I visited a specialist maker of machine-loading cells who sells through regional dealers. They need a floor-mounted six-axis industrial robot arm to load machine tools and pass work to the stations around it. They expect to take 1,500 a year. It is a middle-priced product: cost matters, but repeatability and uptime come first.

What it has to do:
- Carry 16 kg, with the load's centre up to 120 mm ahead of the tool face and 100 mm off its axis.
- Reach at least 1.4 m from the base's turning axis to the wrist centre.
- Turn at least a full circle on its base, and bend the wrist at least 115° each way.
- Turn at 140°/s or more on the three main axes, 280°/s on the next two and 500°/s at the tool.
- Return to a taught point within 0.1 mm.

Where it has to fit:
- The wrist passes between fixture posts, so it may be 200 mm wide at most.
- The base, with its sockets, stands within 800 × 800 mm. The whole arm weighs no more than 280 kg and is set down by a workshop crane.
- The floor plates exist: three M20 anchors, equally spaced on a 550 mm circle.
- Tools bolt to an ISO 9409-1-50-7-M6 face.
- The control cabinet exists too. It has six 400 V servo drives and a 24 V brake output. Two cables come from it: one with a 40-pole rectangular plug, size 16B, and one with a 12-pole M23 plug for 24 V and serial data.

The air carries coolant mist and fine chips, and gear oil must not drip on the work. The arm must hold its position when power fails. Dealers do the repairs on site. They want to change a damaged wrist without opening the rest of the arm, and to re-zero the axes with the probe they own, which has an M12 × 1 internal thread.

**Design reasoning**

**What 16 kg asks of each axis**

The load weighs 157 N. The tool face lies 158 mm ahead of the bend axis, so the load's centre is at most √(278² + 100²) = 295 mm from it. That is 46 N m on A5, and the same on A4 with the wrist bent square. A6 sees 157 N × 0.1 m = 16 N m.

The worst case for A2 is the arm stretched out level. I estimate 32 kg for the link arm, 37 kg for the forearm and 15 kg for the wrist. The torque is then 157 × 1.63 + 147 × 1.25 + 363 × 0.68 + 314 × 0.34 = about 800 N m. A3 carries 157 × 0.95 + 147 × 0.57 = 233 N m.

The drives are rated at 1,070 N m on A2, 410 on A3, 63 on A4 and A5, and 25 on A6. A2 manages without a balancing spring or cylinder, which would add a wear part and get in the way of the backward swing.

**Reach**

The shoulder stands 260 mm ahead of the base axis. A 680 mm link arm and a 670 mm forearm follow, the latter 35 mm below the elbow axis. Stretched out, that gives 260 + 680 + 671 = 1,611 mm.

**Where the three wrist motors go**

A 0.6 kW motor is 200 mm long, so it cannot lie across a 200 mm wrist beside its reducer. All three motors therefore sit behind the elbow, where their weight also helps A3: 3 × 36 N × 0.27 m = 29 N m. The price is three nested shafts through the forearm: a 38 mm tube, a 28 mm tube and a 16 mm rod.

The rod is the most slender. On bearings 485 mm apart it first whirls at about 7,600 rpm, and it runs at 615 / 6 × 50 = 5,125 rpm.

The elbow motor lies across the forearm, and its pinion passes over these shafts. The 35 mm offset makes this possible: 35 − 19 − 15 leaves 1 mm between the tube and the pinion's hub.

**Reducers for twelve seconds of arc**

At 1.77 m from the base axis, 0.1 mm is 12 seconds of arc. An ordinary planetary gearbox with three minutes of backlash would spend that fifteen times over. A1 to A3 get cycloidal reducers, which have far less, with their own main bearings. A 16-tooth pinion drives 50-tooth crank gears inside 40 ring pins: 50 / 16 × 40 = 125:1. A 10 N m motor gives 1,250 N m before losses.

The wrist gets strain wave units, which are light and flat. The one on A4 is hollow, so the other two shafts pass through it.

**Turning past a full circle**

A fixed 32 mm block, met by a 34 mm buffer at 149 mm radius, would leave 334° of travel. I put the block on a loose ring under the reducer, which the column drags 19° each way between two dowels. The hard stop moves out to 186° each way, for a working range of ±185°.

**One belt in the wrist**

A fork swings about a slim neck. A5's mitre gears drive straight into the reducer in the far cheek. A6 crosses the bend axis by a mitre pair, a belt in the near cheek and a second mitre pair. A belt for A5 as well would need another 20 mm pulley and use up the remaining width.

At A6's peak of 56 N m and 70 % efficiency, the belt pulls 56 / 50 / 0.7 / 0.0153 = 105 N. I allow 180 N, to be confirmed with its maker. The mitre gears run in closed oil chambers and the belt runs dry.

**A wrist that unplugs**

Each arm shaft ends in a sliding spline, and no wire enters the wrist. Eight M6 screws release it. On refitting, it rides on an 82 mm guide nose from 38 mm before home. It is rocked there while the splines meet one after another, at 24, 18 and 11.5 mm. The alternative, one closed forearm and wrist, would send the dealer into the belts and shafts for every damaged wrist.

**Castings and bar at 1,500 a year**

Column, link arm and forearm are hollow A356 sand castings, with walls of 12, 11 and 9 mm. They have 1 to 2° of draft and 4 mm of stock on machined faces. Welded boxes would need many pieces and distort round the reducer seats. The base does not move, so it is ductile iron.

The small wrist castings repay a permanent mould and need only 2 mm of stock. Shafts, flanges and the arm shafts' two pulleys are turned; sheet covers and brackets are laser-cut. Motors, reducers, mitre gears, belts and bearings are bought.

**Stops and zero marks**

A1 to A3 end on polyurethane sleeves over tempered steel pins, which can be drawn and renewed. The A1 pin works hardest, because the ring meets only the outer half of its sleeve: 16.1 kN × 17.2 mm / 331 mm³ = 840 MPa in the neck at the drive's peak torque. 42CrMo4 in 22 mm bar is only sure of 750 MPa before it yields, so the pin needs a thicker neck or a harder temper. The energy of a full-speed crash is still to be worked out. A4 and A6 have no hard stop. Nothing is wired through them, so an overrun tears no cable.

For zeroing, each axis has a sprung pin that the probe pushes into a notch in the neighbouring link. A loose pin through the tool flange would be simpler on A6, but the dealers' probe could not use it. A6's sprung pin therefore stands over the tool flange's rim, in a small block milled from bar and screwed to the nose ring. The block ends 149.5 mm ahead of the bend axis, and tools begin at 152 mm. The probe starts 64 mm from the A6 axis, so only a tool more than 128 mm across can be in its way and may have to come off.

**Cables**

Six motors need 36 power, earth and brake contacts, which the 40-pole plug provides. Twelve data poles cannot carry six resolvers, so a board in the rear box reads them and sends serial data. The bundle rolls round the pedestal, passes through the hollow link arm and slides through a holder over the elbow.

**Order of assembly**

The base takes its stop ring and reducer; column, link arm and forearm follow. The three shafts are built on the bench and slide in from the front as one unit, before the elbow motor's pinion blocks their way. The belts go in through a side window. The finished wrist comes next, then the cables, box and drum covers.

**Check against the brief**

- Payload and its offset: held within rated torque on A2 to A6, with 17 N m left on A4 and A5 for the fork's own weight. Acceleration with the full load is to be tested. The A1 bearing sees about 800 + 981 × 0.26 = 1,050 N m of static tilting moment, plus the column's own overhang, to be confirmed with the reducer's maker.
- Reach: met, 1,611 mm.
- Base turn: met, 370°, with only 1° left before each hard stop.
- Wrist bend: met, ±130°; the buffers meet at 131°.
- Speeds: geared for 156, 330 and 615°/s. A1 and A2 then turn their motors at about 3,250 rpm, above the 2,670 rpm that 2.8 kW and 10 N m imply. So does A6, at 5,125 against 4,400 rpm, though the 500°/s asked need only 4,170. A1 and A2 need about 2,930 rpm even for the 140°/s asked, so their motors' torque curve must be checked first. Torque at these speeds is to be tested.
- Repeatability: to be tested. Cycloidal reducers usually allow one minute of lost motion, 0.5 mm at full reach if a point is approached from both sides; each taught point must therefore always be approached from the same side.
- Wrist width: 199 mm as drawn with the wrist straight, but not yet shown with tolerances. With the bend axis level or upright it is about 180 mm over a cover and the capped gauge. The covers' corners are widest when the bend axis is rolled 30° from level. Edges rounded to 9 mm would then span 202 mm, so they have 13 mm, centred 75.8 mm along the bend axis and 41.5 mm off it: 2 × (√(75.8² + 41.5²) + 13) = 199 mm. If casting tolerance and paint add up to more than the last 1 mm, the covers must be lower.
- Floor space: met, under 700 × 600 mm.
- Mass: the budget is 235 kg and my estimate nearer 250 kg. Both meet 280 kg; to be weighed.
- Crane: met, with the arm folded and threads for three M12 eyebolts of 340 kg each. On slings at 45° each bears 240 kg, so two would carry the 250 kg.
- Floor plates and tool face: met, with three M20 anchors on 550 mm and seven M6 threads on 50 mm.
- Plugs: sizes and poles match; the cabinet's contact layout and data protocol must be asked of the buyer.
- Zeroing with the dealers' probe: met on all six axes.
- Mist, chips and oil: seals and gaskets are provided; to be tested.
- Holding without power: every motor has a spring brake. A2's must hold 800 / 126 = 6.3 N m; to be tested.
- Wrist change on site: met by layout; the time is to be tested.
- Cost: not costed.

The weakest spot is the cable set, and it leaves the call for uptime missed. I estimate that its loops at A1 and the elbow tighten to a radius of about 70 mm, less than half of what is usual for driven conduit. It is a wear part until an endurance test says otherwise. As uptime comes first, both loops must be widened to the radius that the conduit's maker gives for driven use; the elbow's bracket may have to grow for it, and the pedestal and drum get taller, as the anchors leave little room outward. The model below still lacks these wider loops and can't be released before it has them. The 1 mm over the shafts, whose tolerances are still to be summed, and the A1 pin's neck come next. After a crash, the stop pins' sockets need inspection too.

design.py (build123d, millimetres) builds the pieces and their assembly, and ends with product, the parts list, where each made piece names the folder of its shop programs. Its other words: bodies: what moves as one, the first standing still; joins: how the copies of a body hold; joints: a tree, each at 0 in the pose drawn; stops: copies that meet at the end of a range; couples: gears, screws, belts and cables; followers: pushed along until they touch; springs: their two ends; order: each copy with the way it comes from, and how far; show: about six seconds of the product at work; stands: false if it is held, hung or bolted down; mounted: what a wall, door or bench holds; pushed: stays until it is moved on; carries: the load of its use; yearly: how many are made in a year; spec: the ratings, loads, sizes and flows of such a product; drives: what moves each axis; tools: tool points with their payload; harnesses: wires and cables with their ends, holds and runs, cut to length; tolerances: datums, sizes and fits that matter, by piece. Part 1 of 6:

FILE: design.py
"""Six-axis industrial robot for 16 kg: base, rotating column, link arm, arm and in-line wrist."""

import math
from bisect import bisect
from collections import namedtuple
from functools import cache
from itertools import accumulate

from build123d import *


# ---------------------------------------------------------------- axes and pose
SHOULDER_X, SHOULDER_Z = 260, 675
LINK_LENGTH, ELBOW_OFFSET, ARM_LENGTH, FLANGE_X = 680, 35, 670, 158
POSE = {"A1": 74, "A2": -122, "A3": 116, "A4": 0, "A5": 0, "A6": 0}
LIMITS = {"A1": (-185, 185), "A2": (-155, 35), "A3": (-130, 154), "A4": (-350, 350), "A5": (-130, 130), "A6": (-350, 350)}

# ---------------------------------------------------------------- shop standards
STOCK, DIE_STOCK = 4, 2  # on the machined faces of sand castings and of die castings
DRAFT = 2
LEAD = 0.5  # lead-in chamfer of every seat
PRESS = 0.02  # by which a pressed pin or a key (P9) is tight
SLIDE = 0.02  # play of a seat that floats along its axis
SEAT, SMALL_SEAT = 0.01, 0.005  # by which a bearing is tight on its shaft (k6) and in its bore (N7); the small thin ones on their shafts (k5)
WARM_SEAT = {12: 0.03, 25: 0.04, 35: 0.05}  # of a hub that goes on warm (S7), by its bore
ALUMINIUM_SEAT = 0.02  # more for an aluminium hub, which then still grips its steel shaft at 65 C
PILOT_PLAY, RIM_PLAY = 0.04, 0.14  # come off each spigot, and off those of the large reducers
PITCH = {3: 0.5, 4: 0.7, 5: 0.8, 6: 1, 8: 1.25, 10: 1.5, 12: 1.75}
TAP_DRILL = {3: 2.5, 4: 3.3, 5: 4.2, 6: 5, 8: 6.8, 10: 8.5, 12: 10.2}
CLEARANCE = {3: 3.4, 4: 4.5, 5: 5.5, 6: 6.6, 8: 9, 10: 11, 12: 13.5, 20: 22}
CAP_HEAD = {3: (5.5, 2.5), 4: (7, 3), 5: (8.5, 4), 6: (10, 5), 8: (13, 6), 10: (16, 8), 12: (18, 10)}  # ISO 4762: head, key
Key = namedtuple("Key", "width height length seat way")
KEYS = {8: Key(2, 2, 10, 1.2, 1), 12: Key(4, 4, 10, 2.5, 1.8), 20: Key(6, 4, 14, 2.5, 2.8)}  # DIN 6885 A, by shaft; the low form on the hollow 20
Spline = namedtuple("Spline", "d module")  # involute teeth, hobbed like a gear's
A4_SPLINE, A5_SPLINE, A6_SPLINE = Spline(48, 1), Spline(22, 0.5), Spline(8, 0.5)  # the wrist plugs onto the arm's shafts
SPLINE_ANGLE, SPLINE_SHIFT, SPLINE_PLAY, SPLINE_LENGTH, HOB_RUN_OUT = 25, -0.1, 0.05, 12, 7
# How far from home each meets as the wrist goes on. It rides on the guide, and is rocked there until one spline after another has found its teeth; A6 meets at 11.5
MEETS = {"guide": 38, "A4": 24, "A5": 18, "dowel": 7}
GUIDE_D, GUIDE_PLAY, GUIDE_LEAD = 82, 0.08, 1.5  # the nose of the arm's bearing shield
Grub = namedtuple("Grub", "size length bore z")  # ISO 4026 set screw in a hub, opposite its keyway
Washer = namedtuple("Washer", "bore outer thick")
WASHER_5, WASHER_10, WASHER_12, WASHER_20 = Washer(5.3, 10, 1), Washer(10.5, 20, 2), Washer(13, 24, 2.5), Washer(21, 37, 3)  # ISO 7089
WIDE_WASHER, LOCK_WASHER, IDLER_SPACER = Washer(4.3, 12, 1), Washer(6.1, 9.9, 1.6), Washer(10.1, 16, 12)
ROD_SHIM, WHEEL_SHIM = Washer(8.1, 12, 1), Washer(12.1, 18, 0.5)  # picked to set the backlash of the mitre gears
COPPER_6, COPPER_10 = Washer(6.2, 10, 1), Washer(10.2, 14, 1)  # DIN 7603: they seal the way along a screw
GASKET, GASKET_GAP, FOAM, FOAM_GAP = 1, 0.8, 3, 2  # rubber and foam, as cut and as squeezed

# ---------------------------------------------------------------- motors and reducers
Ring = namedtuple("Ring", "pcd count size start", defaults=[0])  # a circle of screws
Motor = namedtuple("Motor", "square corner length flange pilot bolts hole shaft shaft_length key key_way end_thread rotor slot", defaults=[0])
MAIN_MOTOR = Motor(142, 188, 210, 14, 130, Ring(165, 4, 10, 45), 11, 28, 50, 8, 3.3, 10, 80)  # flanges to IEC 60072, end threads to DIN 332-2
ELBOW_MOTOR = Motor(96, 118, 170, 10, 80, Ring(100, 4, 6, 45), 7, 19, 35, 6, 2.8, 6, 50)
BELT_TAKE_UP = 2  # the A4 and A5 motors slide so far each way in their slots: inward to lay a belt on, outward to tighten it
WRIST_MOTOR = Motor(72, 90, 200, 9, 60, Ring(75, 4, 5, 45), 5.5, 14, 30, 5, 2.3, 0, 36, BELT_TAKE_UP)

Cycloid = namedtuple("Cycloid", "length body flange flange_top seat carrier bore face_ring case_bolts out_bolts case_dowels out_dowels module gear_width")
MAIN_GEAR = Cycloid(100, 202, 246, 20, 44, 176, 46, 60, Ring(220, 16, 10, 11.25), Ring(104, 12, 12, 15), Ring(226, 1, 8, 270), Ring(150, 1, 10, 180), 1.5, 14)
ELBOW_GEAR = Cycloid(66, 134, 162, 14, 32, 118, 24, 36, Ring(148, 12, 6, 15), Ring(70, 9, 10), Ring(148, 1, 6, 180), Ring(98, 1, 8, 180), 1, 10)
RING_PINS, PINION_TEETH, CRANK_TEETH = 40, 16, 50  # 125 : 1 between pinion and case
CARRIER_PILOT = 4  # the carrier enters its link by this much; case and carrier are each centred by their pilot and keyed by one dowel
O_RING_CORD, O_RING_GLAND, O_RING_DROP, O_RING_RAMP = 2.5, 2, 8, 3  # ramp: the long lead-in that squeezes it into its bore
WAVE_CORD, WAVE_GLAND, WAVE_DROP, WAVE_RAMP = 1.5, 1.2, 4, 1.5  # the same on the wrist's reducers
RAMP_ANGLE = 30

Wave = namedtuple("Wave", "ratio flange flange_t body depth out_z out_d case_bolts out_bolts shaft stub collar bore")
ROLL_GEAR = Wave(80, 115, 9, 90, 27.5, 21, 76, Ring(102, 12, 4, 15), Ring(57, 12, 4), 40, MEETS["A4"] + 7.5, 1, 30)
BEND_GEAR = Wave(80, 98, 9, 82, 9, 24, 62, Ring(90, 8, 4, 22.5), Ring(46, 8, 5, 22.5), 12, 16, 1.5, 0)
TOOL_GEAR = Wave(50, 92, 7, 66, 8, 25, 54, Ring(77, 8, 4, 22.5), Ring(45, 8, 4, 22.5), 8, 19.5, 7.5, 0)
WAVE_PILOT, BEND_DOWELS = 1.5, Ring(BEND_GEAR.out_bolts.pcd, 1, 6)

Pinion = namedtuple("Pinion", "motor module hub shank length teeth_length screw_length")
MAIN_PINION = Pinion(MAIN_MOTOR, MAIN_GEAR.module, 40, 20, 98, 16, 70)
ELBOW_PINION = Pinion(ELBOW_MOTOR, ELBOW_GEAR.module, 30, 13.4, 121, 12, 110)
PINION_GAP = 8  # between a motor's face and its pinion
MAIN_SEAL, ELBOW_SEAL, A5_SEAL, A6_SEAL, CROSS_SEAL = (40, 62, 7), (20, 35, 7), (25, 40, 7), (8, 16, 7), (16, 30, 7)  # DIN 3760
SEAL_LEADS = {40: (5, 36), 25: (3, 22.5), 20: (4, 17), 16: (2.5, 14)}  # by journal: length and small end of the cone that opens the lip

Mitre = namedtuple("Mitre", "module teeth face hub back bore grub")  # they run in oil
BEND_MITRE, BEND_CROWN = Mitre(1.5, 30, 7, 33, 44, 20, Grub(4, 6, 20, 29.5)), Mitre(1.5, 30, 7, 28, 33, 12, Grub(4, 8, 12, 29))
TOOL_MITRE = Mitre(1.25, 20, 5, 16, 22, 8, Grub(3, 4, 8, 18.5))

Belt = namedtuple("Belt", "pitch teeth centres dip land back groove groove_depth face hub hub_length flange bore")  # dip: slope of the span under an idler
ARM_BELT = Belt(5, 32, 95, 0, 0.57, 1.17, 3.4, 2.2, 11, 30, 8, 55, WRIST_MOTOR.shaft)  # HTD 5M, 350 long
MOTOR_PULLEY_GRUB = Grub(4, 8, WRIST_MOTOR.shaft, 4)
WRIST_BELT = Belt(3, 32, 76.5, 25.6, 0.38, 0.9, 2, 1.3, 11, 16, 7, 35, TOOL_MITRE.bore)  # 3GT, 255 long; A6's peak pulls 105 N of the 180 allowed
BELT_WIDTH, PULLEY_RIM = 9, 1
IDLER_THROW, IDLER_HEX, IDLER_HEAD = 1.5, 14, 3  # the eccentric that tightens the wrist's belt

Bearing = namedtuple("Bearing", "bore outer width inner_ring")
B688, B6200, B6005 = Bearing(8, 16, 5, 10.6), Bearing(10, 30, 9, 16.4), Bearing(25, 47, 12, 32)
B6801, B6805, B6808, B6907 = Bearing(12, 21, 5, 14.9), Bearing(25, 37, 7, 28.8), Bearing(40, 52, 7, 44), Bearing(35, 55, 10, 41.5)
Circlip = namedtuple("Circlip", "thick groove slot width")
CLIP30, CLIP37, CLIP47, CLIP55 = Circlip(1.2, 31.4, 1.3, 3), Circlip(1.5, 39, 1.6, 3.6), Circlip(1.75, 49.5, 1.85, 4.4), Circlip(2, 58, 2.15, 5)  # DIN 472
ShaftClip = namedtuple("ShaftClip", "thick groove slot width lug hole")
CLIP8 = ShaftClip(0.8, 7.6, 0.9, 1.5, 3.2, 1.2)  # DIN 471
E_CLIP, E_CLIP_SLOT = Washer(2.3, 6, 0.6), 0.65  # DIN 6799

# ---------------------------------------------------------------- cable way and stops
Conduit = namedtuple("Conduit", "bore d")
BASE_CONDUIT, ARM_CONDUIT = Conduit(34, 45.5), Conduit(30, 40)
CLAMP_RIM, CLAMP_WIDTH, CLAMP_PITCH = 6, 34, 30
Clamp = namedtuple("Clamp", "conduit height tilt")
BASE_CLAMP, PLAIN_CLAMP, ANGLED_CLAMP = Clamp(BASE_CONDUIT, 34, 0), Clamp(ARM_CONDUIT, 36, 0), Clamp(ARM_CONDUIT, 30, 15)
Bell = namedtuple("Bell", "bore flare outer width edge")  # a ring round the conduit, whose bore opens to both sides on the flare's radius
HOLDER = Bell(54, 18, 76, 30, 2)
HOLDER_FOOT, HOLDER_HEAD, HOLDER_TILT = (56, 34, 30), (0, 22, 46), -30
# A stop pin's neck bears its drive's peak torque, while the socket's mouth sees under 100 MPa; a crash bends the neck. Its sleeve is of polyurethane
Stop = namedtuple("Stop", "shank depth neck puller sleeve")
MAIN_STOP, SHOULDER_STOP, ELBOW_STOP = Stop(22, 60, 15, 8, 34), Stop(18, 56, 15, 8, 24), Stop(16, 40, 12, 6, 20)
STOP_PRESS = 0.0025  # of its diameter, by which a shank is tight: the aluminium socket still grips it at 65 C
STOP_BEAD, STOP_ROOT = 3, 1  # the bead that the sleeve is pushed over, and the cone at the neck's root
BUFFER_LENGTH, BUFFER_GRIP = 24, 0.4  # the sleeve, and by how much it is tight on the neck
OVERRUN = 2  # between dog and sleeve at the ends of the ranges of A2 and A3

# Mastering: at these angles of the axes the probe pushes a cartridge's pin into a conical notch of the neighbouring link
MASTERING = {"A1": 0, "A2": -90, "A3": 90, "A4": 0, "A5": 0, "A6": 0}
GAUGE_THREAD, GAUGE_STUD, GAUGE_HEX, GAUGE_HEAD, GAUGE_LENGTH = 8, 9, 14, 7, 16
PROBE_THREAD, PROBE_PITCH, THREAD_RELIEF = 12, 1, 2
GAUGE_PIN_D, GAUGE_TIP_D, GAUGE_ROOM, GAUGE_BUTTON = 3, 0.6, (7, 13), (6.5, 2)  # room and button: diameter, length
GAUGE_REACH, GAUGE_LIFT = 16, 2  # from a cartridge's seat to the land round the notch; the spring holds the pin so far off it
GAUGE_SPRING, GAUGE_WIRE = 5.5, 0.5
NOTCH_D, NOTCH_PIN = 4, (8, 50)

# ---------------------------------------------------------------- base: x toward the front foot
FOOT_TIP, FOOT_SIDE, FOOT_CORNER, FOOT_HEIGHT = 338, 241, 110, 28
FOOT_RECESS = (152, 222, 12)  # inner and outer radius, depth
ANCHORS, ANCHOR_SEAT = Ring(550, 3, 20), 19
PEDESTAL_D, PEDESTAL_WALL = 268, 9
A1_OUT_Z = 376
A1_SEAT_Z = A1_OUT_Z - MAIN_GEAR.seat
STOP_GUIDE_D, STOP_RING_D, STOP_THICK, STOP_PLAY = 240, 260, 24.2, 0.4  # the ring is ground on both faces
STOP_R, STOP_EAR, STOP_EAR_R, STOP_SWING = 149, 32, 154, 19
STOP_Z = A1_SEAT_Z - STOP_THICK - STOP_PLAY
STOP_DOWEL, STOP_DOWEL_R, STOP_DOWEL_PROUD = (16, 40), 140, 8  # they end the ring's swing; the column's buffer passes over them
STOP_DOWEL_ANGLE = STOP_SWING + math.degrees(math.asin((STOP_EAR + STOP_DOWEL[0]) / 2 / STOP_DOWEL_R))
DRUM_R, DRUM_SHEET, DRUM_TOP = 220, 1.5, 372  # inside of the lower half of the lap
DRUM_LAP, DRUM_END = 3, 167  # degrees from the front
DRUM_SEAM_Z, DRUM_LUGS, DRUM_LUG_Z = (113, 287), (100, 135), 39
WALL_X, WALL_HALF = -238, 72  # rear wall
WINDOW_SIZE, WINDOW_Z = (92, 130), 172
LOOP_R, LOOP_CLAMP_ANGLE, UNDER_CLAMP_R = 180, 118, 187  # the conduit of A1 is clamped to the foot and under the column's disc
GLIDE_RADII, GLIDE_ANGLES, GLIDE_SHEET = (148, 204), (-136, 106), 2  # the conduit of A1 rolls on this ring
LINER_SHEET, LINER_Z, LINER_ANGLES = 2, (64, 364), {-1: (-165, DRUM_LAP), 1: (14, 165)}  # lines the drum halves, where the conduit leans on them
GLIDE_SCREWS = [(154, angle) for angle in range(-130, 101, 46)]  # radius, angle

BOX_Y0, BOX_Y1, BOX_Z0, BOX_Z1, BOX_DEPTH, BOX_WALL = -90, 248, 84, 270, 84, 5
PANEL_SHEET = 4
ENTRY_SIZE, ENTRY_CUTOUT, ENTRY_THREAD = (58, 120, 17), (36, 86), 13  # split cable entry frame for a 16B cut-out, screwed from inside the box
ENTRY_GRIPS = {"power": (18, 29.5), "signal": (-22, 16)}  # place and bore of its grommets
BOARD_SIZE, BOARD_Y, BOARD_LIFT = (130, 150), 166, 14
HEADER_X, HEADER_ROWS, HEADER_PEGS = 56, (55, 35, 15, -15, -35, -55), [(4.32, -2.35), (4.32, 2.35)]  # Micro-Fit 43045-0800
RESOLVER_PINS = ["R1", "R2", "S1", "S3", "S2", "S4", "HEAT", "GND"]
DATA_PINS = ["+24V", "GND", "TXP", "TXN", "RXP", "RXN"]

# ---------------------------------------------------------------- rotating column
DISC_D, DISC_Z0, DISC_Z1, DISC_CONE = 544, 378, 388, 13
TUB_R, COLUMN_WALL = 138, 12
COLUMN_FRONT = [(384, 198), (444, 238), (504, 296), (564, 342), (624, 368), (684, 366), (744, 340), (804, 290)]  # z, x
COLUMN_RIM = [(-175, 488), (-80, 506), (-21, 533), (39, 580), (83, 629), (113, 678), (160, 748)]  # x, z
BARREL_D = 252
OUT_Y = -114  # both reducers' output faces, where the link arm is bolted on
A2_SEAT_Y, A3_SEAT_Y = OUT_Y + MAIN_GEAR.seat, OUT_Y + ELBOW_GEAR.seat
MOTOR_GAP = 48  # between a main motor and its reducer
A1_MOTOR_Z, A2_MOTOR_Y = A1_OUT_Z + MOTOR_GAP, OUT_Y + MAIN_GEAR.length + MOTOR_GAP
COLUMN_FLOOR = 22
BUFFER_Y = -108  # top of the lugs that carry the buffers and the notches of A2 and A3
A2_BUFFER_R, A2_BUFFER_ANGLES, A2_LUG = 141, (82, 303), (157, 30, 62)  # lug: radius and width of its tip, width of its root
A1_BUFFER_Z, STOP_BOSS = A1_SEAT_Z + 12, (44, 60)  # the boss of the A1 stop pin, under the disc
A1_GAUGE_AT = (-230.5, -60)  # over the base's rear wall
SLOT_ANGLES, SLOT_WIDTH = (128, 164), 60
LASHING_AT, LASHING_Y = (244, 490), 68  # thread for a lashing eye
# Three M12 eyebolts (DIN 580, 340 kg each) lift the robot, folded to A2 -155 and A3 154, and come out once it is bolted down
EYES = {"lug": (-58, -156, 496), "disc": (-50, 215, 401), "barrel": (290, 17, 784)}
EYE_THREAD, EYE_DEPTH, EYE_SEAT, EYE_PAD, EYE_LUG = 12, 24, 34, 40, 24
DISC_CLAMP, DISC_CLAMP_TURN = (-32, -222, 399), -65  # turned outward, it leads the shoulder's loop in along the A2 axis

# ---------------------------------------------------------------- link arm: x from A2 to A3, z backward
LINK_WALL, LINK_FLOOR = 11, 26
LINK_ROWS = [(-100, -282, -134, -88, 88, 5, 0), (20, -282, -134, -86, 86, 5, 0), (130, -282, -140, -74, 74, 6, 0), (270, -282, -152, -67, 67, 6, 0),
             (440, -282, -152, -64, 64, 6, 0), (560, -282, -140, -68, 68, 6, 0), (670, -282, -134, -72, 72, 5, 0), (752, -282, -134, -72, 72, 5, 0)]
LINK_ENDS = (100, 72)
LINK_FACE_Y = LINK_ROWS[0][1]
LINK_SCOOPS = [(0, -222, -1, 54, 110), (LINK_LENGTH, -204, 1, 596, 96)]  # axis x, rim y there, way out, x and width of the round end
SCOOP_ANGLE = 35
MOUTH_HOLLOW = [(564, -290), (622, -222, 150), (760, -150), (760, -200, 10), (700, -290, 10)]  # x, y; the conduit swings over the upper mouth's hollow flanks
LINK_CLAMPS, LINK_CLAMP_Y, LINK_CLAMP_TURNS = (164, 494), -267, (0, 7)  # the upper clamp aims the conduit at the back of the mouth
DOG_CREST, DOG_FLARES = 5, (16, 3)  # the dogs of A2 and A3: height over the buffers' circle, and degrees by which their roots widen

# ---------------------------------------------------------------- arm: x along A4, A3 above the origin
ARM_WALL = 9
ARM_ROWS = [(-190, -136, 136, -46, 46, 8, 0), (-150, -137, 136, -48, 48, 7, 0), (-110, -136, 132, -54, 54, 5, 0), (-60, -124, 122, -60, 60, 3.6, 0),
            (0, -92, 104, -64, 64, 2.8, 0), (70, -66, 72, -64, 64, 2.1, 0), (130, -62, 62, -62, 62, 2, 0), (220, -60, 60, -60, 60, 2, 0),
            (310, -57, 57, -57, 57, 2, 0), (350, -57, 57, -57, 57, 2, 0)]
ARM_END_X, ARM_END_D, ARM_PILOT = 385, 160, 100
ELBOW_D, A3_MOTOR_Y, A3_POCKET_D = 174, 42, 126  # the shafts' rear bearing passes behind the motor's pocket
A3_BUFFER_R, A3_BUFFER_ANGLE, A3_LUG, A3_GAUGE_R = 112, -10, (126, 24, 40), 85.5  # lug: as that of A2
MOTOR_X, MOTOR_STEP, MOTOR_WALL, STEP_Z = -180, 25, 12, -47
WRIST_MOTOR_AT = {"A4": (MOTOR_X + MOTOR_STEP, -ARM_BELT.centres), "A5": (MOTOR_X, ARM_BELT.centres), "A6": (MOTOR_X, 0)}  # x, z
BELT_OFFSET = 19  # from a motor's face to the middle of its belt
A4_BEARINGS_X, A5_BEARINGS_X, A6_BEARINGS_X = (-97, 365), (-121, 393.5), (-100, 385)  # rear faces of the three shafts' bearings
SHIELD_SEAT_X, SHIELD_HUB, SHIELD_BOLTS = 371, 70, Ring(90, 3, 4)  # the bearing shield in the arm's mouth
BELT_COVER = [(-179, 92), (-179, -46), (-154, -46), (-154, -92), (-103, -92), (-103, 92)]  # x, z; on the far side
BELT_COVER_Y, BELT_COVER_RIM, BELT_COVER_SHEET = 56, 11, 1.5
LOAD_PAD, ARM_CLAMP_PAD = (-132, 143), (140, 64)  # x, z
CLAMP_PLATE = (104, 34, 5)
HOLDER_AT, HOLDER_TURN, PLATE_EAR = (-17, 37), 17, (70, 63)  # on the clamp plate
LEDGE_AT, LEDGE_SIZE = (-148, 102), (62, 24)  # seat of the loop bracket, over the belt cover
# The conduit slides through the holder and is clamped behind the A3 motor; the bow there pays out 100 as the arm swings back
BRACKET_WIDTH, BRACKET_SHEET, BRACKET_BEND, BRACKET_FOOT = 60, 4, 4, (9, 20)  # foot: from its screws to its edge and to the web
BRACKET_REACH, BRACKET_END, BRACKET_TURN = 185, 27, 36

# ---------------------------------------------------------------- wrist: x from the wrist centre
HOUSING_X0, HOUSING_X1, HOUSING_D1 = ARM_END_X - ARM_LENGTH, -192, 151
HOUSING_BOLTS, HOUSING_DOWEL = Ring(139, 8, 6, 22.5), [(0, -65)]  # the heads pass the roll flange, so that the wrist comes off whole
ROLL_SEAT_X = -215
ROLL_OUT_X = ROLL_SEAT_X + ROLL_GEAR.out_z
BODY_X, BODY_D, BODY_PILOT, BODY_DOWEL = -172, 128, 84, [(0, -53)]
BODY_SCREWS, BODY_SCREW_X = [(y, z) for y in (-50, 50) for z in (-26, 26)], -142
NECK_ROWS = [(-122, -52, 52, -50, 50, 2.2, 0), (-104, -44, 44, -40, 40, 2.6, 0), (-70, -41, 41, -33, 33, 3.2, 0), (-20, -40, 40, -32, 32, 3.2, 0)]
HUB_D, HUB_HALF, CHAMBER_D = 102, 44, 70
NECK_BEARINGS_X = (-104, -67)  # rear faces of the A5 input shaft's bearings
A4_GAUGE_X, A4_SKIRT_D, A5_GAUGE_X, A5_LAND_Y, A6_GAUGE_X, A6_GAUGE_Y = -198.5, 114, -67, 39, 141, 43  # the last is the foot of A6's gauge holder
A5_BUFFER, A5_BUFFER_STUD, A5_BUFFER_R, A5_STOP = (20, 12), (6, 10), 107, 131  # diameter and height; the nose meets it at that angle
CHEEK_Y0, CHEEK_Y1, CHEEK_FLOOR, CHEEK_RIM = 47, 76, 9, 14
CHEEK_R, CHEEK_TIP_R, CHEEK_TIP_X = 55, 37, 72
COVER_HEIGHT, COVER_WALL = 12, 4
COVER_SCREWS = [(x, side * z) for x, z in ((-30, 35), (78, 27)) for side in (-1, 1)]
BRIDGE_SCREWS, BRIDGE_DOWELS = [(x, side * z) for x, z in ((73, 14), (93, 15)) for side in (-1, 1)], [(63, 0), (97, 0)]
CROSS_BEARINGS_Y, CROSS_PULLEY_Y = (26, 43), 58
KEEPERS = Ring(61, 2, 4, 90)  # their washers keep the support bearing in
NOSE_X, NOSE_D1 = 114, 88
FLANGE_D0, FLANGE_D1 = 82, 76
FLANGE_PILOT, FLANGE_BORE, FLANGE_HOLES = 63, 31.5, Ring(50, 8, 6, 90)  # ISO 9409-1-50-7-M6
FLANGE_FIT = 6  # the length of its pilot and the depth of its bore

# ---------------------------------------------------------------- the links' frames
BASE = Rot(0, 0, -POSE["A1"])
LINK = Pos(SHOULDER_X, 0, SHOULDER_Z) * Rot(0, POSE["A2"], 0)
ARM = LINK * Pos(LINK_LENGTH, 0, 0) * Rot(0, POSE["A3"], 0) * Pos(0, 0, -ELBOW_OFFSET)
WRIST = ARM * Pos(ARM_LENGTH, 0, 0)


# ================================================================ planes, patterns and plain solids
def level(z, side=1, x=0, y=0):
    """A face that looks up or down."""
    return Plane((x, y, z), x_dir=(1, 0, 0), z_dir=(0, 0, side))


def across(y, side, x=0, z=0):
    """A face that looks to the far (1) or the near side (-1)."""
    return Plane((x, y, z), x_dir=(1, 0, 0), z_dir=(0, side, 0))


def along(x, side=1, z=0, y=0):
    """A face that looks forward or backward."""
    return Plane((x, y, z), x_dir=(0, side, 0), z_dir=(side, 0, 0))


def radial(r, angle, z, side=1):
    """A face on an upright cylinder."""
    return Plane((*polar(r, angle), z), x_dir=(0, 0, 1), z_dir=(*polar(side, angle), 0))


def polar(r, angle):
    return r * math.cos(math.radians(angle)), r * math.sin(math.radians(angle))


def spots(ring):
    return [polar(ring.pcd / 2, ring.start + 360 * k / ring.count) for k in range(ring.count)]


def lean(height, angle=DRAFT):
    return height * math.tan(math.radians(angle))


def outline(*corners):
    """A polygon; a third number rounds that corner."""
    with BuildSketch() as sketch:
        with BuildLine():
            Polyline(*[corner[:2] for corner in corners], close=True)
        make_face()
        for x, y, radius in (corner for corner in corners if len(corner) > 2):
            fillet(sketch.vertices().sort_by_distance((x, y, 0))[0], radius)
    return sketch.sketch


def turned(*profile, on=Plane.XY):
    """A solid of revolution about the plane's normal, through (diameter, height) or (diameter, height, corner radius)."""
    with BuildPart() as solid:
        with BuildSketch(Plane(on.origin, on.x_dir, -on.y_dir)):
            add(outline(*[(d / 2, *rest) for d, *rest in profile]))
        revolve(axis=Axis(on.origin, on.z_dir))
    return solid.part


def prism(sketch, on, height, taper=0):
    with BuildPart() as solid:
        with BuildSketch(on):
            add(sketch)
        extrude(amount=height, dir=on.z_dir, taper=taper)
    return solid.part


def slab(on, pull, low, high, reach=150):
    """All that lies between two heights over a plane, with draft to both sides of the parting."""
    side = Plane(on.origin, x_dir=pull, z_dir=Vector(pull).cross(on.z_dir)).offset(-800)
    drop = lean(reach)
    return prism(outline((0, low), (reach, low + drop), (reach, high - drop), (0, high), (-reach, high - drop), (-reach, low + drop)), side, 1600)


def boss(d, height, on, radius=3):
    """A drafted round boss, d across at its top."""
    return turned((0, 0), (d + 2 * lean(height, 1.5), 0), (d, height, radius), (0, height), on=on)


def lug(sketch, on, near, far):
    """A drafted lug that stands to both sides of the parting."""
    return prism(sketch, on, near, DRAFT) + prism(sketch, on, far, DRAFT).mirror(on)


def rounded_box(width, height, radius, at=(0, 0)):
    with BuildSketch() as sketch:
        with Locations(at):
            RectangleRounded(width, height, radius)
    return sketch.sketch


# ================================================================ lofted bodies
def section(x, y0, y1, z0, z1, n, mid, slope, spans=16):
    """The outline across X at x: y0 to y1 wide at height mid, z0 to z1 high. n: 2 an ellipse, 6 nearly square. Both halves lean in from mid by slope."""
    y, half, edges = (y0 + y1) / 2, (y1 - y0) / 2, []
    for high in (z1 - mid, z0 - mid):
        draft = min(slope * abs(high), 0.6 * half)
        turns = [k * math.pi / 400 for k in range(401)]
        rise = [abs(math.sin(t)) ** (2 / n) if 0 < k < 400 else 0 for k, t in enumerate(turns)]
        fine = [Vector(x, y + (half - draft * r) * math.copysign(abs(math.cos(t)) ** (2 / n), math.cos(t)), mid + high * r) for t, r in zip(turns, rise)]
        run = [0, *accumulate((b - a).length for a, b in zip(fine, fine[1:]))]
        marks = [(bisect(run, s := run[-1] * k / spans) - 1, s) for k in range(1, spans)]
        points = [fine[0], *(fine[i] + (fine[i + 1] - fine[i]) * ((s - run[i]) / (run[i + 1] - run[i])) for i, s in marks), fine[-1]]
        ways = [Vector(0, -draft, way * high).normalized() * (run[-1] / spans) for way in (1, -1)]
        edges.append(Edge.make_spline(points, ways, parameters=list(range(spans + 1)), scale=False))
    return Wire(edges)


def barrel_end(row, depth):
    """Rows that close an end over depth, as a barrel about y."""
    x, y0, y1, z0, z1, n, mid = row
    shares = (0.12, 0.2, 0.3, 0.4, 0.5, 0.6, 0.7, 0.8, 0.87, 0.93, 0.97, 0.99, 1)
    return [(x + depth * (1 - math.sqrt(1 - f * f)), y0, y1, mid + (z0 - mid) * f, mid + (z1 - mid) * f, n, mid) for f in shares]


def even(rows):
    """Rows at even steps, on curves that pass through the given ones and never overshoot them."""
    steps = [math.hypot(b[0] - a[0], max(abs(v - u) for u, v in zip(a[1:5], b[1:5]))) for a, b in zip(rows, rows[1:])]
    rates = [[(v - u) / h for u, v in zip(a, b)] for a, b, h in zip(rows, rows[1:], steps)]
    slopes = [rates[0], *([2 * p * q / (p + q) if p * q > 0 else 0 for p, q in zip(a, b)] for a, b in zip(rates, rates[1:])), rates[-1]]
    out, count = [], min(max(round(sum(steps) / 20), 10), 40)
    for i in range(count):
        s, k = i * sum(steps) / (count - 1), 0
        while k < len(steps) - 1 and s > steps[k]:
            s, k = s - steps[k], k + 1
        t, h = s / steps[k], steps[k]
        out.append([(1 + 2 * t) * (1 - t) ** 2 * a + t * (1 - t) ** 2 * h * p + t * t * (3 - 2 * t) * b + t * t * (t - 1) * h * q
                    for a, b, p, q in zip(rows[k], rows[k + 1], slopes[k], slopes[k + 1])])
    return out


def neighbours(rows):
    return [(rows[max(k - 1, 0)], rows[min(k + 1, len(rows) - 1)]) for k in range(len(rows))]


def body(rows, wall=0, barrels=None, on=Plane.XY):
    """A smooth solid along X through rows (x, y0, y1, z0, z1, n, mid); with wall, the room inside it. barrels: the depths of two round ends."""
    if wall:
        rows = [(row[0], *(row[i] + wall * math.hypot(1, (b[i] - a[i]) / (b[0] - a[0])) * (1 if i % 2 else -1) for i in range(1, 5)), *row[5:])
                for row, (a, b) in zip(rows, neighbours(rows))]
    if barrels:
        first, last = (rows[0][0] + wall, *rows[0][1:]), (rows[-1][0] - wall, *rows[-1][1:])
        rows = barrel_end(first, barrels[0] - wall) + rows[1:-1] + barrel_end(last, wall - barrels[1])[::-1]
    rows = even(rows)
    steep = [min(math.hypot(1, max(abs(b[1] - a[1]), abs(b[2] - a[2])) / (b[0] - a[0])), 4) for a, b in neighbours(rows)]
    return Solid.make_loft([on * section(*row, lean(s, 1.5)) for row, s in zip(rows, steep)])


# ================================================================ machined features
# Each lies on a finished face, whose plane looks out of the metal. "over" is how high the raw piece may stand above that face,
# "cored" the hole that is there already, "fit" a seat that is finished to size and has a lead-in, "ramp" the length of a lead-in for an O-ring.
CENTRE = ((0, 0),)
Facing = namedtuple("Facing", "name on d over cored", defaults=[STOCK + 1, 0])
Pad = namedtuple("Pad", "name on size over", defaults=[STOCK + 1])
Recess = namedtuple("Recess", "name on d depth over cored fit at ramp", defaults=[0, 0, False, CENTRE, 0])
Spigot = namedtuple("Spigot", "name on d depth outer")
Window = namedtuple("Window", "name on size radius depth")
ArcSlot = namedtuple("ArcSlot", "name on r angles width depth")
Groove = namedtuple("Groove", "name on bore d width")
Drilled = namedtuple("Drilled", "name on at d depth reamed", defaults=[False])
Tapped = namedtuple("Tapped", "name on at size depth pitch hole", defaults=[None, None])


def tap_drill(cut):
    """Diameter and full depth of the hole under a thread."""
    pitch = cut.pitch or PITCH[cut.size]
    return cut.size - cut.pitch if cut.pitch else TAP_DRILL[cut.size], cut.hole or cut.depth + 3 * pitch


def drill_point(d):
    return d / 2 / math.tan(math.radians(70))


def lead_of(cut):
    """Depth and width of a recess's lead-in."""
    return (cut.ramp, lean(cut.ramp, RAMP_ANGLE)) if cut.ramp else (LEAD, LEAD)


def removed_by(cut):
    """What one feature takes away, about the origin of its face."""
    if isinstance(cut, Facing):
        return turned((0, 0), (cut.d, 0), (cut.d, cut.over), (0, cut.over))
    if isinstance(cut, Pad):
        return prism(rounded_box(*cut.size, 1), Plane.XY, cut.over)
    if isinstance(cut, Recess):
        depth, width = lead_of(cut)
        mouth = [(cut.d, -depth), (cut.d + 2 * width, 0)] if cut.fit else [(cut.d, cut.over)]
        return turned((0, -cut.depth), (cut.d, -cut.depth), *mouth, (0, cut.over))
    if isinstance(cut, Spigot):
        return turned((cut.d, -cut.depth), (cut.outer, -cut.depth), (cut.outer, 0), (cut.d - 2 * LEAD, 0), (cut.d, -LEAD))
    if isinstance(cut, Window):
        return prism(rounded_box(*cut.size, cut.radius), level(-cut.depth), cut.depth)
    if isinstance(cut, ArcSlot):
        with BuildSketch() as slot:
            SlotArc(Edge.make_circle(cut.r, start_angle=cut.angles[0], end_angle=cut.angles[1]), cut.width)
        return prism(slot.sketch, level(-cut.depth), cut.depth)
    if isinstance(cut, Groove):
        return turned((0, 0), (cut.d, 0), (cut.d, cut.width), (0, cut.width))
    if isinstance(cut, Drilled):
        return turned((0, -cut.depth - drill_point(cut.d)), (cut.d, -cut.depth), (cut.d, 0.5), (0, 0.5))
    d, depth = tap_drill(cut)
    return turned((0, -depth - drill_point(d)), (d, -depth), (d, -cut.depth), (cut.size, -cut.depth), (cut.size, 0.5), (0, 0.5))


def places(cut):
    return [cut.on.location * Pos(x, y) for x, y in getattr(cut, "at", CENTRE)]


def machined(blank, cuts, cores=()):
    """The finished piece: the blank, less its cores, less its machined features."""
    with BuildPart() as piece:
        add(blank)
        for core in cores:
            add(core, mode=Mode.SUBTRACT)
        add([place * chips for cut in cuts for chips in [removed_by(cut)] for place in places(cut)], mode=Mode.SUBTRACT)
    return piece.part


def ring_tapped(name, on, ring, depth):
    return Tapped(name, on, spots(ring), ring.size, depth)


def ring_drilled(name, on, ring, depth):
    return Drilled(name, on, spots(ring), CLEARANCE[ring.size], depth)


def ring_reamed(name, on, ring, depth):
    return Drilled(name, on, spots(ring), ring.size, depth, True)


def oil_port(name, on, depth, size=10):
    """Thread of a DIN 906 taper plug, M10x1 or M8x1."""
    return Tapped(name, on, CENTRE, size, 11, 1, depth)


def stop_socket(stop, on, at=CENTRE):
    return Recess("stop pins", on, stop.shank, stop.depth, fit=True, at=at)


def grub_seat(grub):
    """The top of a set screw whose tip bears on the shaft."""
    return radial(grub.bore / 2 + grub.length, 180, grub.z)


def grub_thread(grub, hub):
    return Tapped("set screw", radial(hub / 2, 180, grub.z), CENTRE, grub.size, (hub - grub.bore) / 2 + 2.5)


def gauge_seat(name, on, over=STOCK, d=20):
    return [Recess(name + " seat", on, d, 0, over), Tapped(name, on, CENTRE, GAUGE_THREAD, GAUGE_REACH + 1)]


def notch(on):
    return Drilled("notch", on, CENTRE, NOTCH_D, 0)


def earth_seat(on, depth):
    return [Recess("earth seat", on, 24, 0, STOCK + 1), Tapped("earth screw", on, CENTRE, 6, depth)]


def find(cuts, name):
    return next(cut for cut in cuts if cut.name == name)


CLAMP_HOLES, SADDLE_HOLES = [(-CLAMP_PITCH / 2, 0), (CLAMP_PITCH / 2, 0)], [(-24, 0), (24, 0)]


# ================================================================ belt drives
def pitch_radius(belt):
    return belt.pitch * belt.teeth / (2 * math.pi)


def belt_height(belt):
    return belt.hub_length + PULLEY_RIM + belt.face / 2


def pulley_length(belt):
    return belt.hub_length + 2 * PULLEY_RIM + belt.face


def idler_centre(belt):
    """A ball bearing presses on the belt's back, midway between the pulleys."""
    reach = pitch_radius(belt) + belt.back + B6200.outer / 2
    return belt.centres / 2, reach / math.cos(math.radians(belt.dip)) - lean(belt.centres / 2, belt.dip)


IDLER_SEAT = across(IDLER_SPACER.thick + B6200.width / 2 - CROSS_PULLEY_Y - belt_height(WRIST_BELT), -1, *idler_centre(WRIST_BELT))


# ================================================================ base frame
STOP_DOWELS = [polar(STOP_DOWEL_R, 180 + side * STOP_DOWEL_ANGLE) for side in (-1, 1)]
A1_POCKET = MAIN_GEAR.length - MAIN_GEAR.seat + 4
BOX_SCREWS = [(y, z) for y in (-58, 58) for z in (-70, 70)]
BASE_EARTH = along(-PEDESTAL_D / 2 - 2.3, -1, 228)  # on the pedestal, behind the cable window
LOOP_CLAMP = Plane(Rot(0, 0, LOOP_CLAMP_ANGLE) * Pos(LOOP_R, 0, FOOT_HEIGHT - 2))
REAR_WALL = along(WALL_X, -1, WINDOW_Z)


def drum_radius(side):
    """Inside of a drum half: the one on the +y side laps over the other."""
    return DRUM_R + DRUM_SHEET * (side > 0)


def sector(profile, start, angle):
    with BuildPart() as solid:
        with BuildSketch(Plane.XZ.rotated((0, 0, start))):
            add(outline(*profile))
        revolve(axis=Axis.Z, revolution_arc=angle)
    return solid.part


@cache
def base_skin():
    top = A1_SEAT_Z + STOCK
    with BuildPart() as base:
        with BuildSketch(level(-STOCK)) as foot:
            with BuildLine():
                for angle in (0, 120, 240):
                    ThreePointArc(polar(FOOT_TIP, angle), polar(FOOT_SIDE, angle + 60), polar(FOOT_TIP, angle + 120))
            make_face()
            fillet(foot.vertices(), FOOT_CORNER)
        extrude(amount=FOOT_HEIGHT + STOCK, taper=DRAFT)
        fillet(base.edges().group_by(Axis.Z)[-1], 6)
        root = PEDESTAL_D + 2 * lean(top, 1.1)
        add(turned((0, 0), (root + 16, 0), (root + 16, FOOT_HEIGHT - 2), (root, FOOT_HEIGHT + 6, 8), (PEDESTAL_D, top), (0, top)))
        for x, y in STOP_DOWELS:  # pilasters under the trailing stop's dowels
            add(turned((0, 0), (28 + 2 * lean(top, 1.1), 0), (28, STOP_Z + STOCK), (0, STOP_Z + STOCK), on=level(0, 1, x, y)))
        for z in (0, DRUM_TOP):  # rear wall, which carries the junction box
            r, half, x = drum_radius(1) + DRUM_SHEET + lean(z, 1.1), WALL_HALF + lean(DRUM_TOP - z, 1.1), WALL_X - 1 - lean(DRUM_TOP - z, 1.1)
            edge = -math.sqrt(r * r - half * half)
            with BuildSketch(level(z - STOCK * (z == 0))):
                with BuildLine():
                    ThreePointArc((edge, -half), (-r, 0), (edge, half))
                    Polyline((edge, half), (x, half), (x, -half), (edge, -half))
                make_face()
        loft(ruled=True)
        curb = 2 * (DRUM_R - 9)  # keeps the cable loop off the drum cover's lugs
        add(turned((curb - 8, FOOT_HEIGHT - 1), (curb + 10, FOOT_HEIGHT - 1), (curb + 8, FOOT_HEIGHT + 22, 3), (curb - 6, FOOT_HEIGHT + 22, 3)))
        for side in (-1, 1):
            for angle in DRUM_LUGS:
                seat = Plane(Rot(0, 0, side * angle) * Pos(drum_radius(side) - 6, 0, FOOT_HEIGHT - 1))
                add(prism(rounded_box(12, 20, 5), seat, 20, 1.1))
    return base.part


@cache
def base_cores():
    deck = A1_SEAT_Z - A1_POCKET - STOCK
    inner, outer, depth = FOOT_RECESS
    d = PEDESTAL_D - 2 * PEDESTAL_WALL
    mouth = d + 2 * lean(A1_SEAT_Z, 1.1)
    under = turned((0, -30), (2 * outer, -30), (2 * outer + 4, -STOCK), (2 * outer, depth, 5), (2 * inner, depth, 5), (2 * inner - 2, 3), (mouth, 3),
                   (d + 2, deck - 8, 14), (0, deck - 8))
    pocket = MAIN_GEAR.body - 2 * STOCK
    with BuildPart() as seat:  # the junction box's seat and the cable window
        add(prism(rounded_box(2 * WALL_HALF + 50, BOX_Z1 - BOX_Z0 + 20, 10), REAR_WALL, 45))
        add(prism(rounded_box(*WINDOW_SIZE, 16), REAR_WALL.reverse(), 45, 1.5))
    return [under, seat.part, turned((0, deck + STOCK), (pocket, deck + STOCK, 4), (pocket, A1_SEAT_Z + STOCK), (pocket - 6, A1_SEAT_Z + 40), (0, A1_SEAT_Z + 40))]


BASE_SOLE = [Facing("sole", level(0, -1), 2 * FOOT_TIP - 46, 7, 2 * FOOT_RECESS[1] - 4)]
BASE_CUTS = [
    ring_drilled("anchor holes", level(0, -1), ANCHORS, ANCHOR_SEAT + 1),
    Drilled("locating pins", level(0, -1), [polar(250, side * 104) for side in (-1, 1)], 12, 18, True),
    Recess("loop clamp screw seats", LOOP_CLAMP.offset(-8).reverse(), 14, 0, 7, at=CLAMP_HOLES),
    Facing("reducer face", level(A1_SEAT_Z), PEDESTAL_D + 6, cored=MAIN_GEAR.body - 12),
    Recess("reducer bore", level(A1_SEAT_Z), MAIN_GEAR.body, A1_POCKET - 2, cored=MAIN_GEAR.body - 18, fit=True, ramp=O_RING_RAMP),
    Spigot("stop guide", level(A1_SEAT_Z), STOP_GUIDE_D, A1_SEAT_Z - STOP_Z, 2 * STOP_DOWEL_R + 31),
    Recess("anchor seats", level(ANCHOR_SEAT), 50, 0, FOOT_HEIGHT - ANCHOR_SEAT + 1, at=spots(ANCHORS)),
    Recess("loop clamp seat", LOOP_CLAMP, 56, 0, 25),
    Drilled("loop clamp", LOOP_CLAMP, CLAMP_HOLES, CLEARANCE[6], 12),
    ring_tapped("reducer screws", level(A1_SEAT_Z), MAIN_GEAR.case_bolts, 20),
    ring_reamed("reducer dowels", level(A1_SEAT_Z), MAIN_GEAR.case_dowels, 13),
    Drilled("stop dowels", level(STOP_Z), STOP_DOWELS, STOP_DOWEL[0], STOP_DOWEL[1] - STOP_DOWEL_PROUD + 1, True),
]
BASE_HOLDING = [Drilled("clamping holes", level(FOOT_HEIGHT), spots(Ring(392, 12, 6, 15)), CLEARANCE[6], 18)]  # hold the casting on the mill
BASE_JIG_CUTS = [
    *[Tapped("drum screw", radial(drum_radius(side), side * angle, DRUM_LUG_Z), CENTRE, 6, 20) for side in (-1, 1) for angle in DRUM_LUGS],
    Tapped("box screws", REAR_WALL, BOX_SCREWS, 6, 13),
    Tapped("glide ring", level(FOOT_HEIGHT), [polar(*at) for at in GLIDE_SCREWS], 4, 8),
    Tapped("earth screw", BASE_EARTH, CENTRE, 6, PEDESTAL_WALL + 3),
    Drilled("notch pin", level(DRUM_TOP), [A1_GAUGE_AT], NOTCH_PIN[0], NOTCH_PIN[1] + 1, True),
    oil_port("oil drain", along(PEDESTAL_D / 2 + 1, 1, A1_SEAT_Z - A1_POCKET + 6), 42),
]


@cache
def make_base_frame():
    return machined(base_skin(), BASE_HOLDING + BASE_SOLE + BASE_CUTS + BASE_JIG_CUTS, base_cores())


# ================================================================ trailing stop
# A ring under the A1 reducer's flange; the column's buffer drags it along by its ear, so that A1 passes a full turn
STOP_BORE = STOP_GUIDE_D + 0.6


def stop_outline():
    with BuildSketch() as flat:
        Circle(STOP_RING_D / 2)
        add(rounded_box(60, STOP_EAR, 3, (STOP_EAR_R - 30, 0)))
        fillet(flat.vertices().filter_by(lambda corner: corner.X < STOP_RING_D / 2 and abs(corner.Y) > 1), 2)
        Circle(STOP_BORE / 2, mode=Mode.SUBTRACT)
    return flat.face()


def make_trailing_stop():
    with BuildPart() as ring:
        extrude(stop_outline(), STOP_THICK)
    return ring.part


# ================================================================ rotating column
def shoulder(y, side):
    return across(y, side, SHOULDER_X, SHOULDER_Z)

def column_plan(z, front, wall):
    """A level section: round behind, where the A1 motor stands, and drawn out to a nose under the shoulder."""
    r, nose, edges = TUB_R - wall, front - 1.3 * wall, []
    for side, half in ((-1, 68 - wall), (1, 36 - wall)):
        waist = (0.5 * r + 0.42 * (nose - 0.5 * r), side * (0.36 * r + 0.6 * half))
        points = [*(polar(r, side * angle) for angle in (180, 157, 135, 112, 90, 68)), waist, (nose - 32, side * 0.85 * half), (nose, 0)]
        edges.append(Edge.make_spline([Vector(x, y, z) for x, y in points], [Vector(2, side * 55, 0), Vector(2, -side * half, 0)],
                                      parameters=[0, 1, 2, 3, 4, 5, 6.8, 8.4, 9.4], scale=False))
    return Wire(edges)


def under_rim(lift):
    """All that lies under the sloping rim of the motor well."""
    wires = []
    for y in (-200, 0, 200):
        rim = [Vector(x + lean(abs(y)), y, z + lift - lean(abs(y))) for x, z in COLUMN_RIM]
        corners = [rim[-1], Vector(500, y, rim[-1].Z), Vector(500, y, 300), Vector(rim[0].X, y, 300), rim[0]]
        wires.append(Wire([Edge.make_spline(rim), *(Edge.make_line(a, b) for a, b in zip(corners, corners[1:]))]))
    return Solid.make_loft(wires, ruled=True)


TUB_CLAMP = Plane((10, TUB_R + 6, 490), x_dir=(0, 0, 1), z_dir=(0, 1, 0))
A2_BUFFERS = [polar(A2_BUFFER_R, angle) for angle in A2_BUFFER_ANGLES]


def lug_outline(root_r, tip_r, tip, root):
    return outline((root_r, -root / 2), (tip_r, -tip / 2, tip / 2 - 1), (tip_r, tip / 2, tip / 2 - 1), (root_r, root / 2))


def lug_back(on, barrel, tip, foot, crest):
    """Behind its socket, a stop pin's lug slopes down to the barrel."""
    return turned((0, foot), (barrel - 6, foot), (2 * tip + 4, crest), (2 * tip + 4, 120), (0, 120), on=on)


def shoulder_lugs():
    """They hold the stop pins of A2."""
    back = lug_back(shoulder(0, -1), BARREL_D, A2_LUG[0], 18, 48)
    return [prism(Rot(0, 0, angle) * lug_outline(104, *A2_LUG), shoulder(BUFFER_Y - STOCK + 1, -1), -102, -1.1) & back for angle in A2_BUFFER_ANGLES]


@cache
def column_skin():
    near, far = -A2_SEAT_Y + STOCK, A2_MOTOR_Y + STOCK
    with BuildPart() as column:
        add(Solid.make_loft([column_plan(z, front, 0) for z, front in COLUMN_FRONT]))
        add(under_rim(0), mode=Mode.INTERSECT)
        add(turned((0, DISC_Z0 - DISC_CONE), (DISC_D, DISC_Z0, 3), (DISC_D, DISC_Z1, 3), (0, DISC_Z1 + DISC_CONE)))
        add(turned((0, -far), (BARREL_D - 18, -far, 8), (BARREL_D, 0), (BARREL_D - 3, near), (0, near), on=shoulder(0, -1)))
        add(shoulder_lugs())
        rib = Plane((178, 0, 390), x_dir=(0.36, 0, 0.93), z_dir=(0, -1, 0))  # from the disc up to the barrel
        add(prism(rounded_box(176, 20, 7, (84, 0)), rib, 92, DRAFT) & prism(outline((-20, 0), (190, 0), (190, 66), (-20, 94)), Plane(rib.origin, rib.x_dir, -rib.y_dir).offset(-20), 40))
        add(prism(rounded_box(68, 26, 8), TUB_CLAMP.offset(-12), 12 + STOCK, DRAFT))
        add(boss(30, LASHING_Y, across(0, -1, *LASHING_AT)))
        add(prism(rounded_box(CLAMP_WIDTH + 26, 22, 5, (DISC_CLAMP[0], DISC_CLAMP[2] - 5)), across(-120, -1), 132, 1.1))
        x, y, z = EYES["disc"]
        add(prism(rounded_box(EYE_PAD + 4, 24, 5), across(112, 1, x, z + STOCK - 12), y + EYE_PAD / 2 - 112, 1.1))
        x, y, z = EYES["lug"]
        add(prism(rounded_box(EYE_PAD + 6, EYE_LUG + 2 * STOCK + 2, 8), across(-104, -1, x, z - EYE_LUG / 2 + 1), EYE_PAD / 2 - y - 104, DRAFT))
        add(lug(rounded_box(STOP_BOSS[0], 50, 4, (STOP_R, A1_BUFFER_Z - STOCK + 25)), across(0, -1), STOP_BOSS[1] / 2, STOP_BOSS[1] / 2)
            & tube(0, 2 * STOP_R + MAIN_STOP.sleeve, A1_SEAT_Z, DISC_Z1 + DISC_CONE))  # no further out than its buffer, as the conduit passes between it and the drum
    return column.part


@cache
def column_cores():
    with BuildPart() as well:
        add(Solid.make_loft([column_plan(z, front, COLUMN_WALL) for z, front in COLUMN_FRONT]))
        add(under_rim(30), mode=Mode.INTERSECT)
        add(turned((0, -150), (BARREL_D + 14, -150), (BARREL_D + 14, 150), (0, 150), on=shoulder(0, -1)), mode=Mode.SUBTRACT)
        add(shoulder_lugs(), mode=Mode.SUBTRACT)
        seat, pilot, floor = MAIN_MOTOR.corner + 2, MAIN_MOTOR.pilot - 2 * STOCK, A1_OUT_Z + COLUMN_FLOOR
        add(turned((0, 300), (900, 300), (900, floor - 4), (seat + 4, floor - 4, 5), (seat, A1_MOTOR_Z + STOCK), (pilot, A1_MOTOR_Z + STOCK),
                   (pilot - 2, floor + STOCK, 3), (0, floor + STOCK)), mode=Mode.SUBTRACT)
        add(boss(STOP_BOSS[0] - 2, MAIN_STOP.depth + 7, level(A1_BUFFER_Z, 1, STOP_R), 5), mode=Mode.SUBTRACT)  # over the socket of the A1 stop pin
    bore, seat, near, far = MAIN_GEAR.body - 2 * STOCK, MAIN_MOTOR.corner + 14, A2_SEAT_Y - STOCK, A2_MOTOR_Y + STOCK
    gear_room = turned((0, -125), (BARREL_D + 2, -125), (BARREL_D + 4, near), (bore, near), (bore, 2, 6), (150, 2), (120, -8), (44, -8), (44, A2_MOTOR_Y - 18),
                       (pilot, A2_MOTOR_Y - 18, 4), (pilot, far), (seat + 3, far, 3), (seat, 110), (0, 110), on=shoulder(0, 1))
    gear_room += boss(44, 125 + near, across(near, -1, SHOULDER_X - 124, SHOULDER_Z + 34))  # ends the rim before it runs out to an edge
    return [max(well.solids(), key=lambda solid: solid.volume) - gear_room, gear_room]


UNDER_CLAMP = Plane((0, UNDER_CLAMP_R, DISC_Z0 - 2), x_dir=(0, 1, 0), z_dir=(0, 0, -1))
OVER_CLAMP = Plane(DISC_CLAMP, x_dir=(*polar(1, 90 + DISC_CLAMP_TURN), 0), z_dir=(0, 0, 1))
EYE_THREADS = [Tapped("eyebolt", level(z, 1, x, y), CENTRE, EYE_THREAD, EYE_DEPTH + 7 * (name != "barrel")) for name, (x, y, z) in EYES.items()]
STOP_SOCKETS = [stop_socket(MAIN_STOP, level(A1_BUFFER_Z, -1, STOP_R)), stop_socket(SHOULDER_STOP, shoulder(BUFFER_Y, -1), A2_BUFFERS)]
COLUMN_EARTH = level(DISC_Z1, 1, 70, 205)
A1_FILLER_R = 84  # beside the motor; a slanted hole leads on to the room under the seal
A1_OIL_WAY = Drilled("A1 oil way", Plane((0, 24, A1_OUT_Z + 7), x_dir=(1, 0, 0), z_dir=(0, *polar(-1, 12))), CENTRE, 6, 61)
A1_SEAL_Z, A2_SEAL_Y = A1_OUT_Z + COLUMN_FLOOR, A2_MOTOR_Y - 22
COLUMN_CUTS = [
    Recess("hub face", level(A1_OUT_Z - CARRIER_PILOT, -1), 214, 0, 8),
    Recess("A1 carrier seat", level(A1_OUT_Z - CARRIER_PILOT, -1), MAIN_GEAR.carrier, CARRIER_PILOT, fit=True),
    Recess("A1 O-ring seat", level(A1_OUT_Z, -1), MAIN_GEAR.face_ring + 2 * O_RING_CORD, O_RING_GLAND),
    Recess("under clamp seat", UNDER_CLAMP, 58, 0, 5),
    Recess("over clamp screw seats", OVER_CLAMP.offset(-15).reverse(), 14, 0, 11, at=CLAMP_HOLES),
    Drilled("over clamp", OVER_CLAMP.offset(-15).reverse(), CLAMP_HOLES, CLEARANCE[6], 22),
    Drilled("under clamp", UNDER_CLAMP, CLAMP_HOLES, CLEARANCE[6], 20),
    ring_drilled("A1 carrier screws", level(A1_OUT_Z, -1), MAIN_GEAR.out_bolts, COLUMN_FLOOR + 2),
    ring_reamed("A1 carrier dowels", level(A1_OUT_Z, -1), MAIN_GEAR.out_dowels, 13),
    Pad("A1 buffer seat", level(A1_BUFFER_Z, -1, STOP_R), (STOP_BOSS[0] + 6, STOP_BOSS[1] + 6)),
    ArcSlot("cable slot", level(DISC_Z0 - 7, -1), LOOP_R, (-SLOT_ANGLES[1], -SLOT_ANGLES[0]), SLOT_WIDTH, 25),
    Recess("A1 motor face", level(A1_MOTOR_Z), MAIN_MOTOR.corner + 6, 0, STOCK + 1, MAIN_MOTOR.pilot - 12),
    Recess("A1 motor pilot", level(A1_MOTOR_Z), MAIN_MOTOR.pilot, A1_MOTOR_Z - A1_SEAL_Z, fit=True),
    Recess("A1 pinion hole", level(A1_SEAL_Z), 50, COLUMN_FLOOR + 1),
    Recess("A1 seal seat", level(A1_SEAL_Z), MAIN_SEAL[1], MAIN_SEAL[2], cored=50, fit=True),
    ring_tapped("A1 motor screws", level(A1_MOTOR_Z), MAIN_MOTOR.bolts, 19),
    oil_port("A1 oil", level(A1_MOTOR_Z, 1, 0, A1_FILLER_R), 31),
    Recess("over clamp seat", OVER_CLAMP, 60, 0, 7),
    Recess("under clamp screw seats", UNDER_CLAMP.offset(-15).reverse(), 14, 0, 4, at=CLAMP_HOLES),
    *[Recess("eyebolt seat", thread.on, EYE_SEAT, 0, STOCK + 1) for thread in EYE_THREADS[:2]],
    Window("barrel eyebolt seat", across(A2_MOTOR_Y + STOCK + 1, 1, EYES["barrel"][0], EYES["barrel"][2] + 20), (EYE_SEAT + 22, 40), 11, EYE_SEAT + STOCK + 1),
    *earth_seat(COLUMN_EARTH, 15),
    *gauge_seat("A1 gauge", level(DISC_Z1, 1, *A1_GAUGE_AT)),
    Recess("A2 reducer face", shoulder(A2_SEAT_Y, -1), BARREL_D, 0, STOCK + 1, MAIN_GEAR.body - 18),
    Recess("A2 reducer bore", shoulder(A2_SEAT_Y, -1), MAIN_GEAR.body, A1_POCKET - 2, cored=MAIN_GEAR.body - 18, fit=True, ramp=O_RING_RAMP),
    ring_tapped("A2 reducer screws", shoulder(A2_SEAT_Y, -1), MAIN_GEAR.case_bolts, 24),
    ring_reamed("A2 reducer dowels", shoulder(A2_SEAT_Y, -1), MAIN_GEAR.case_dowels, 13),
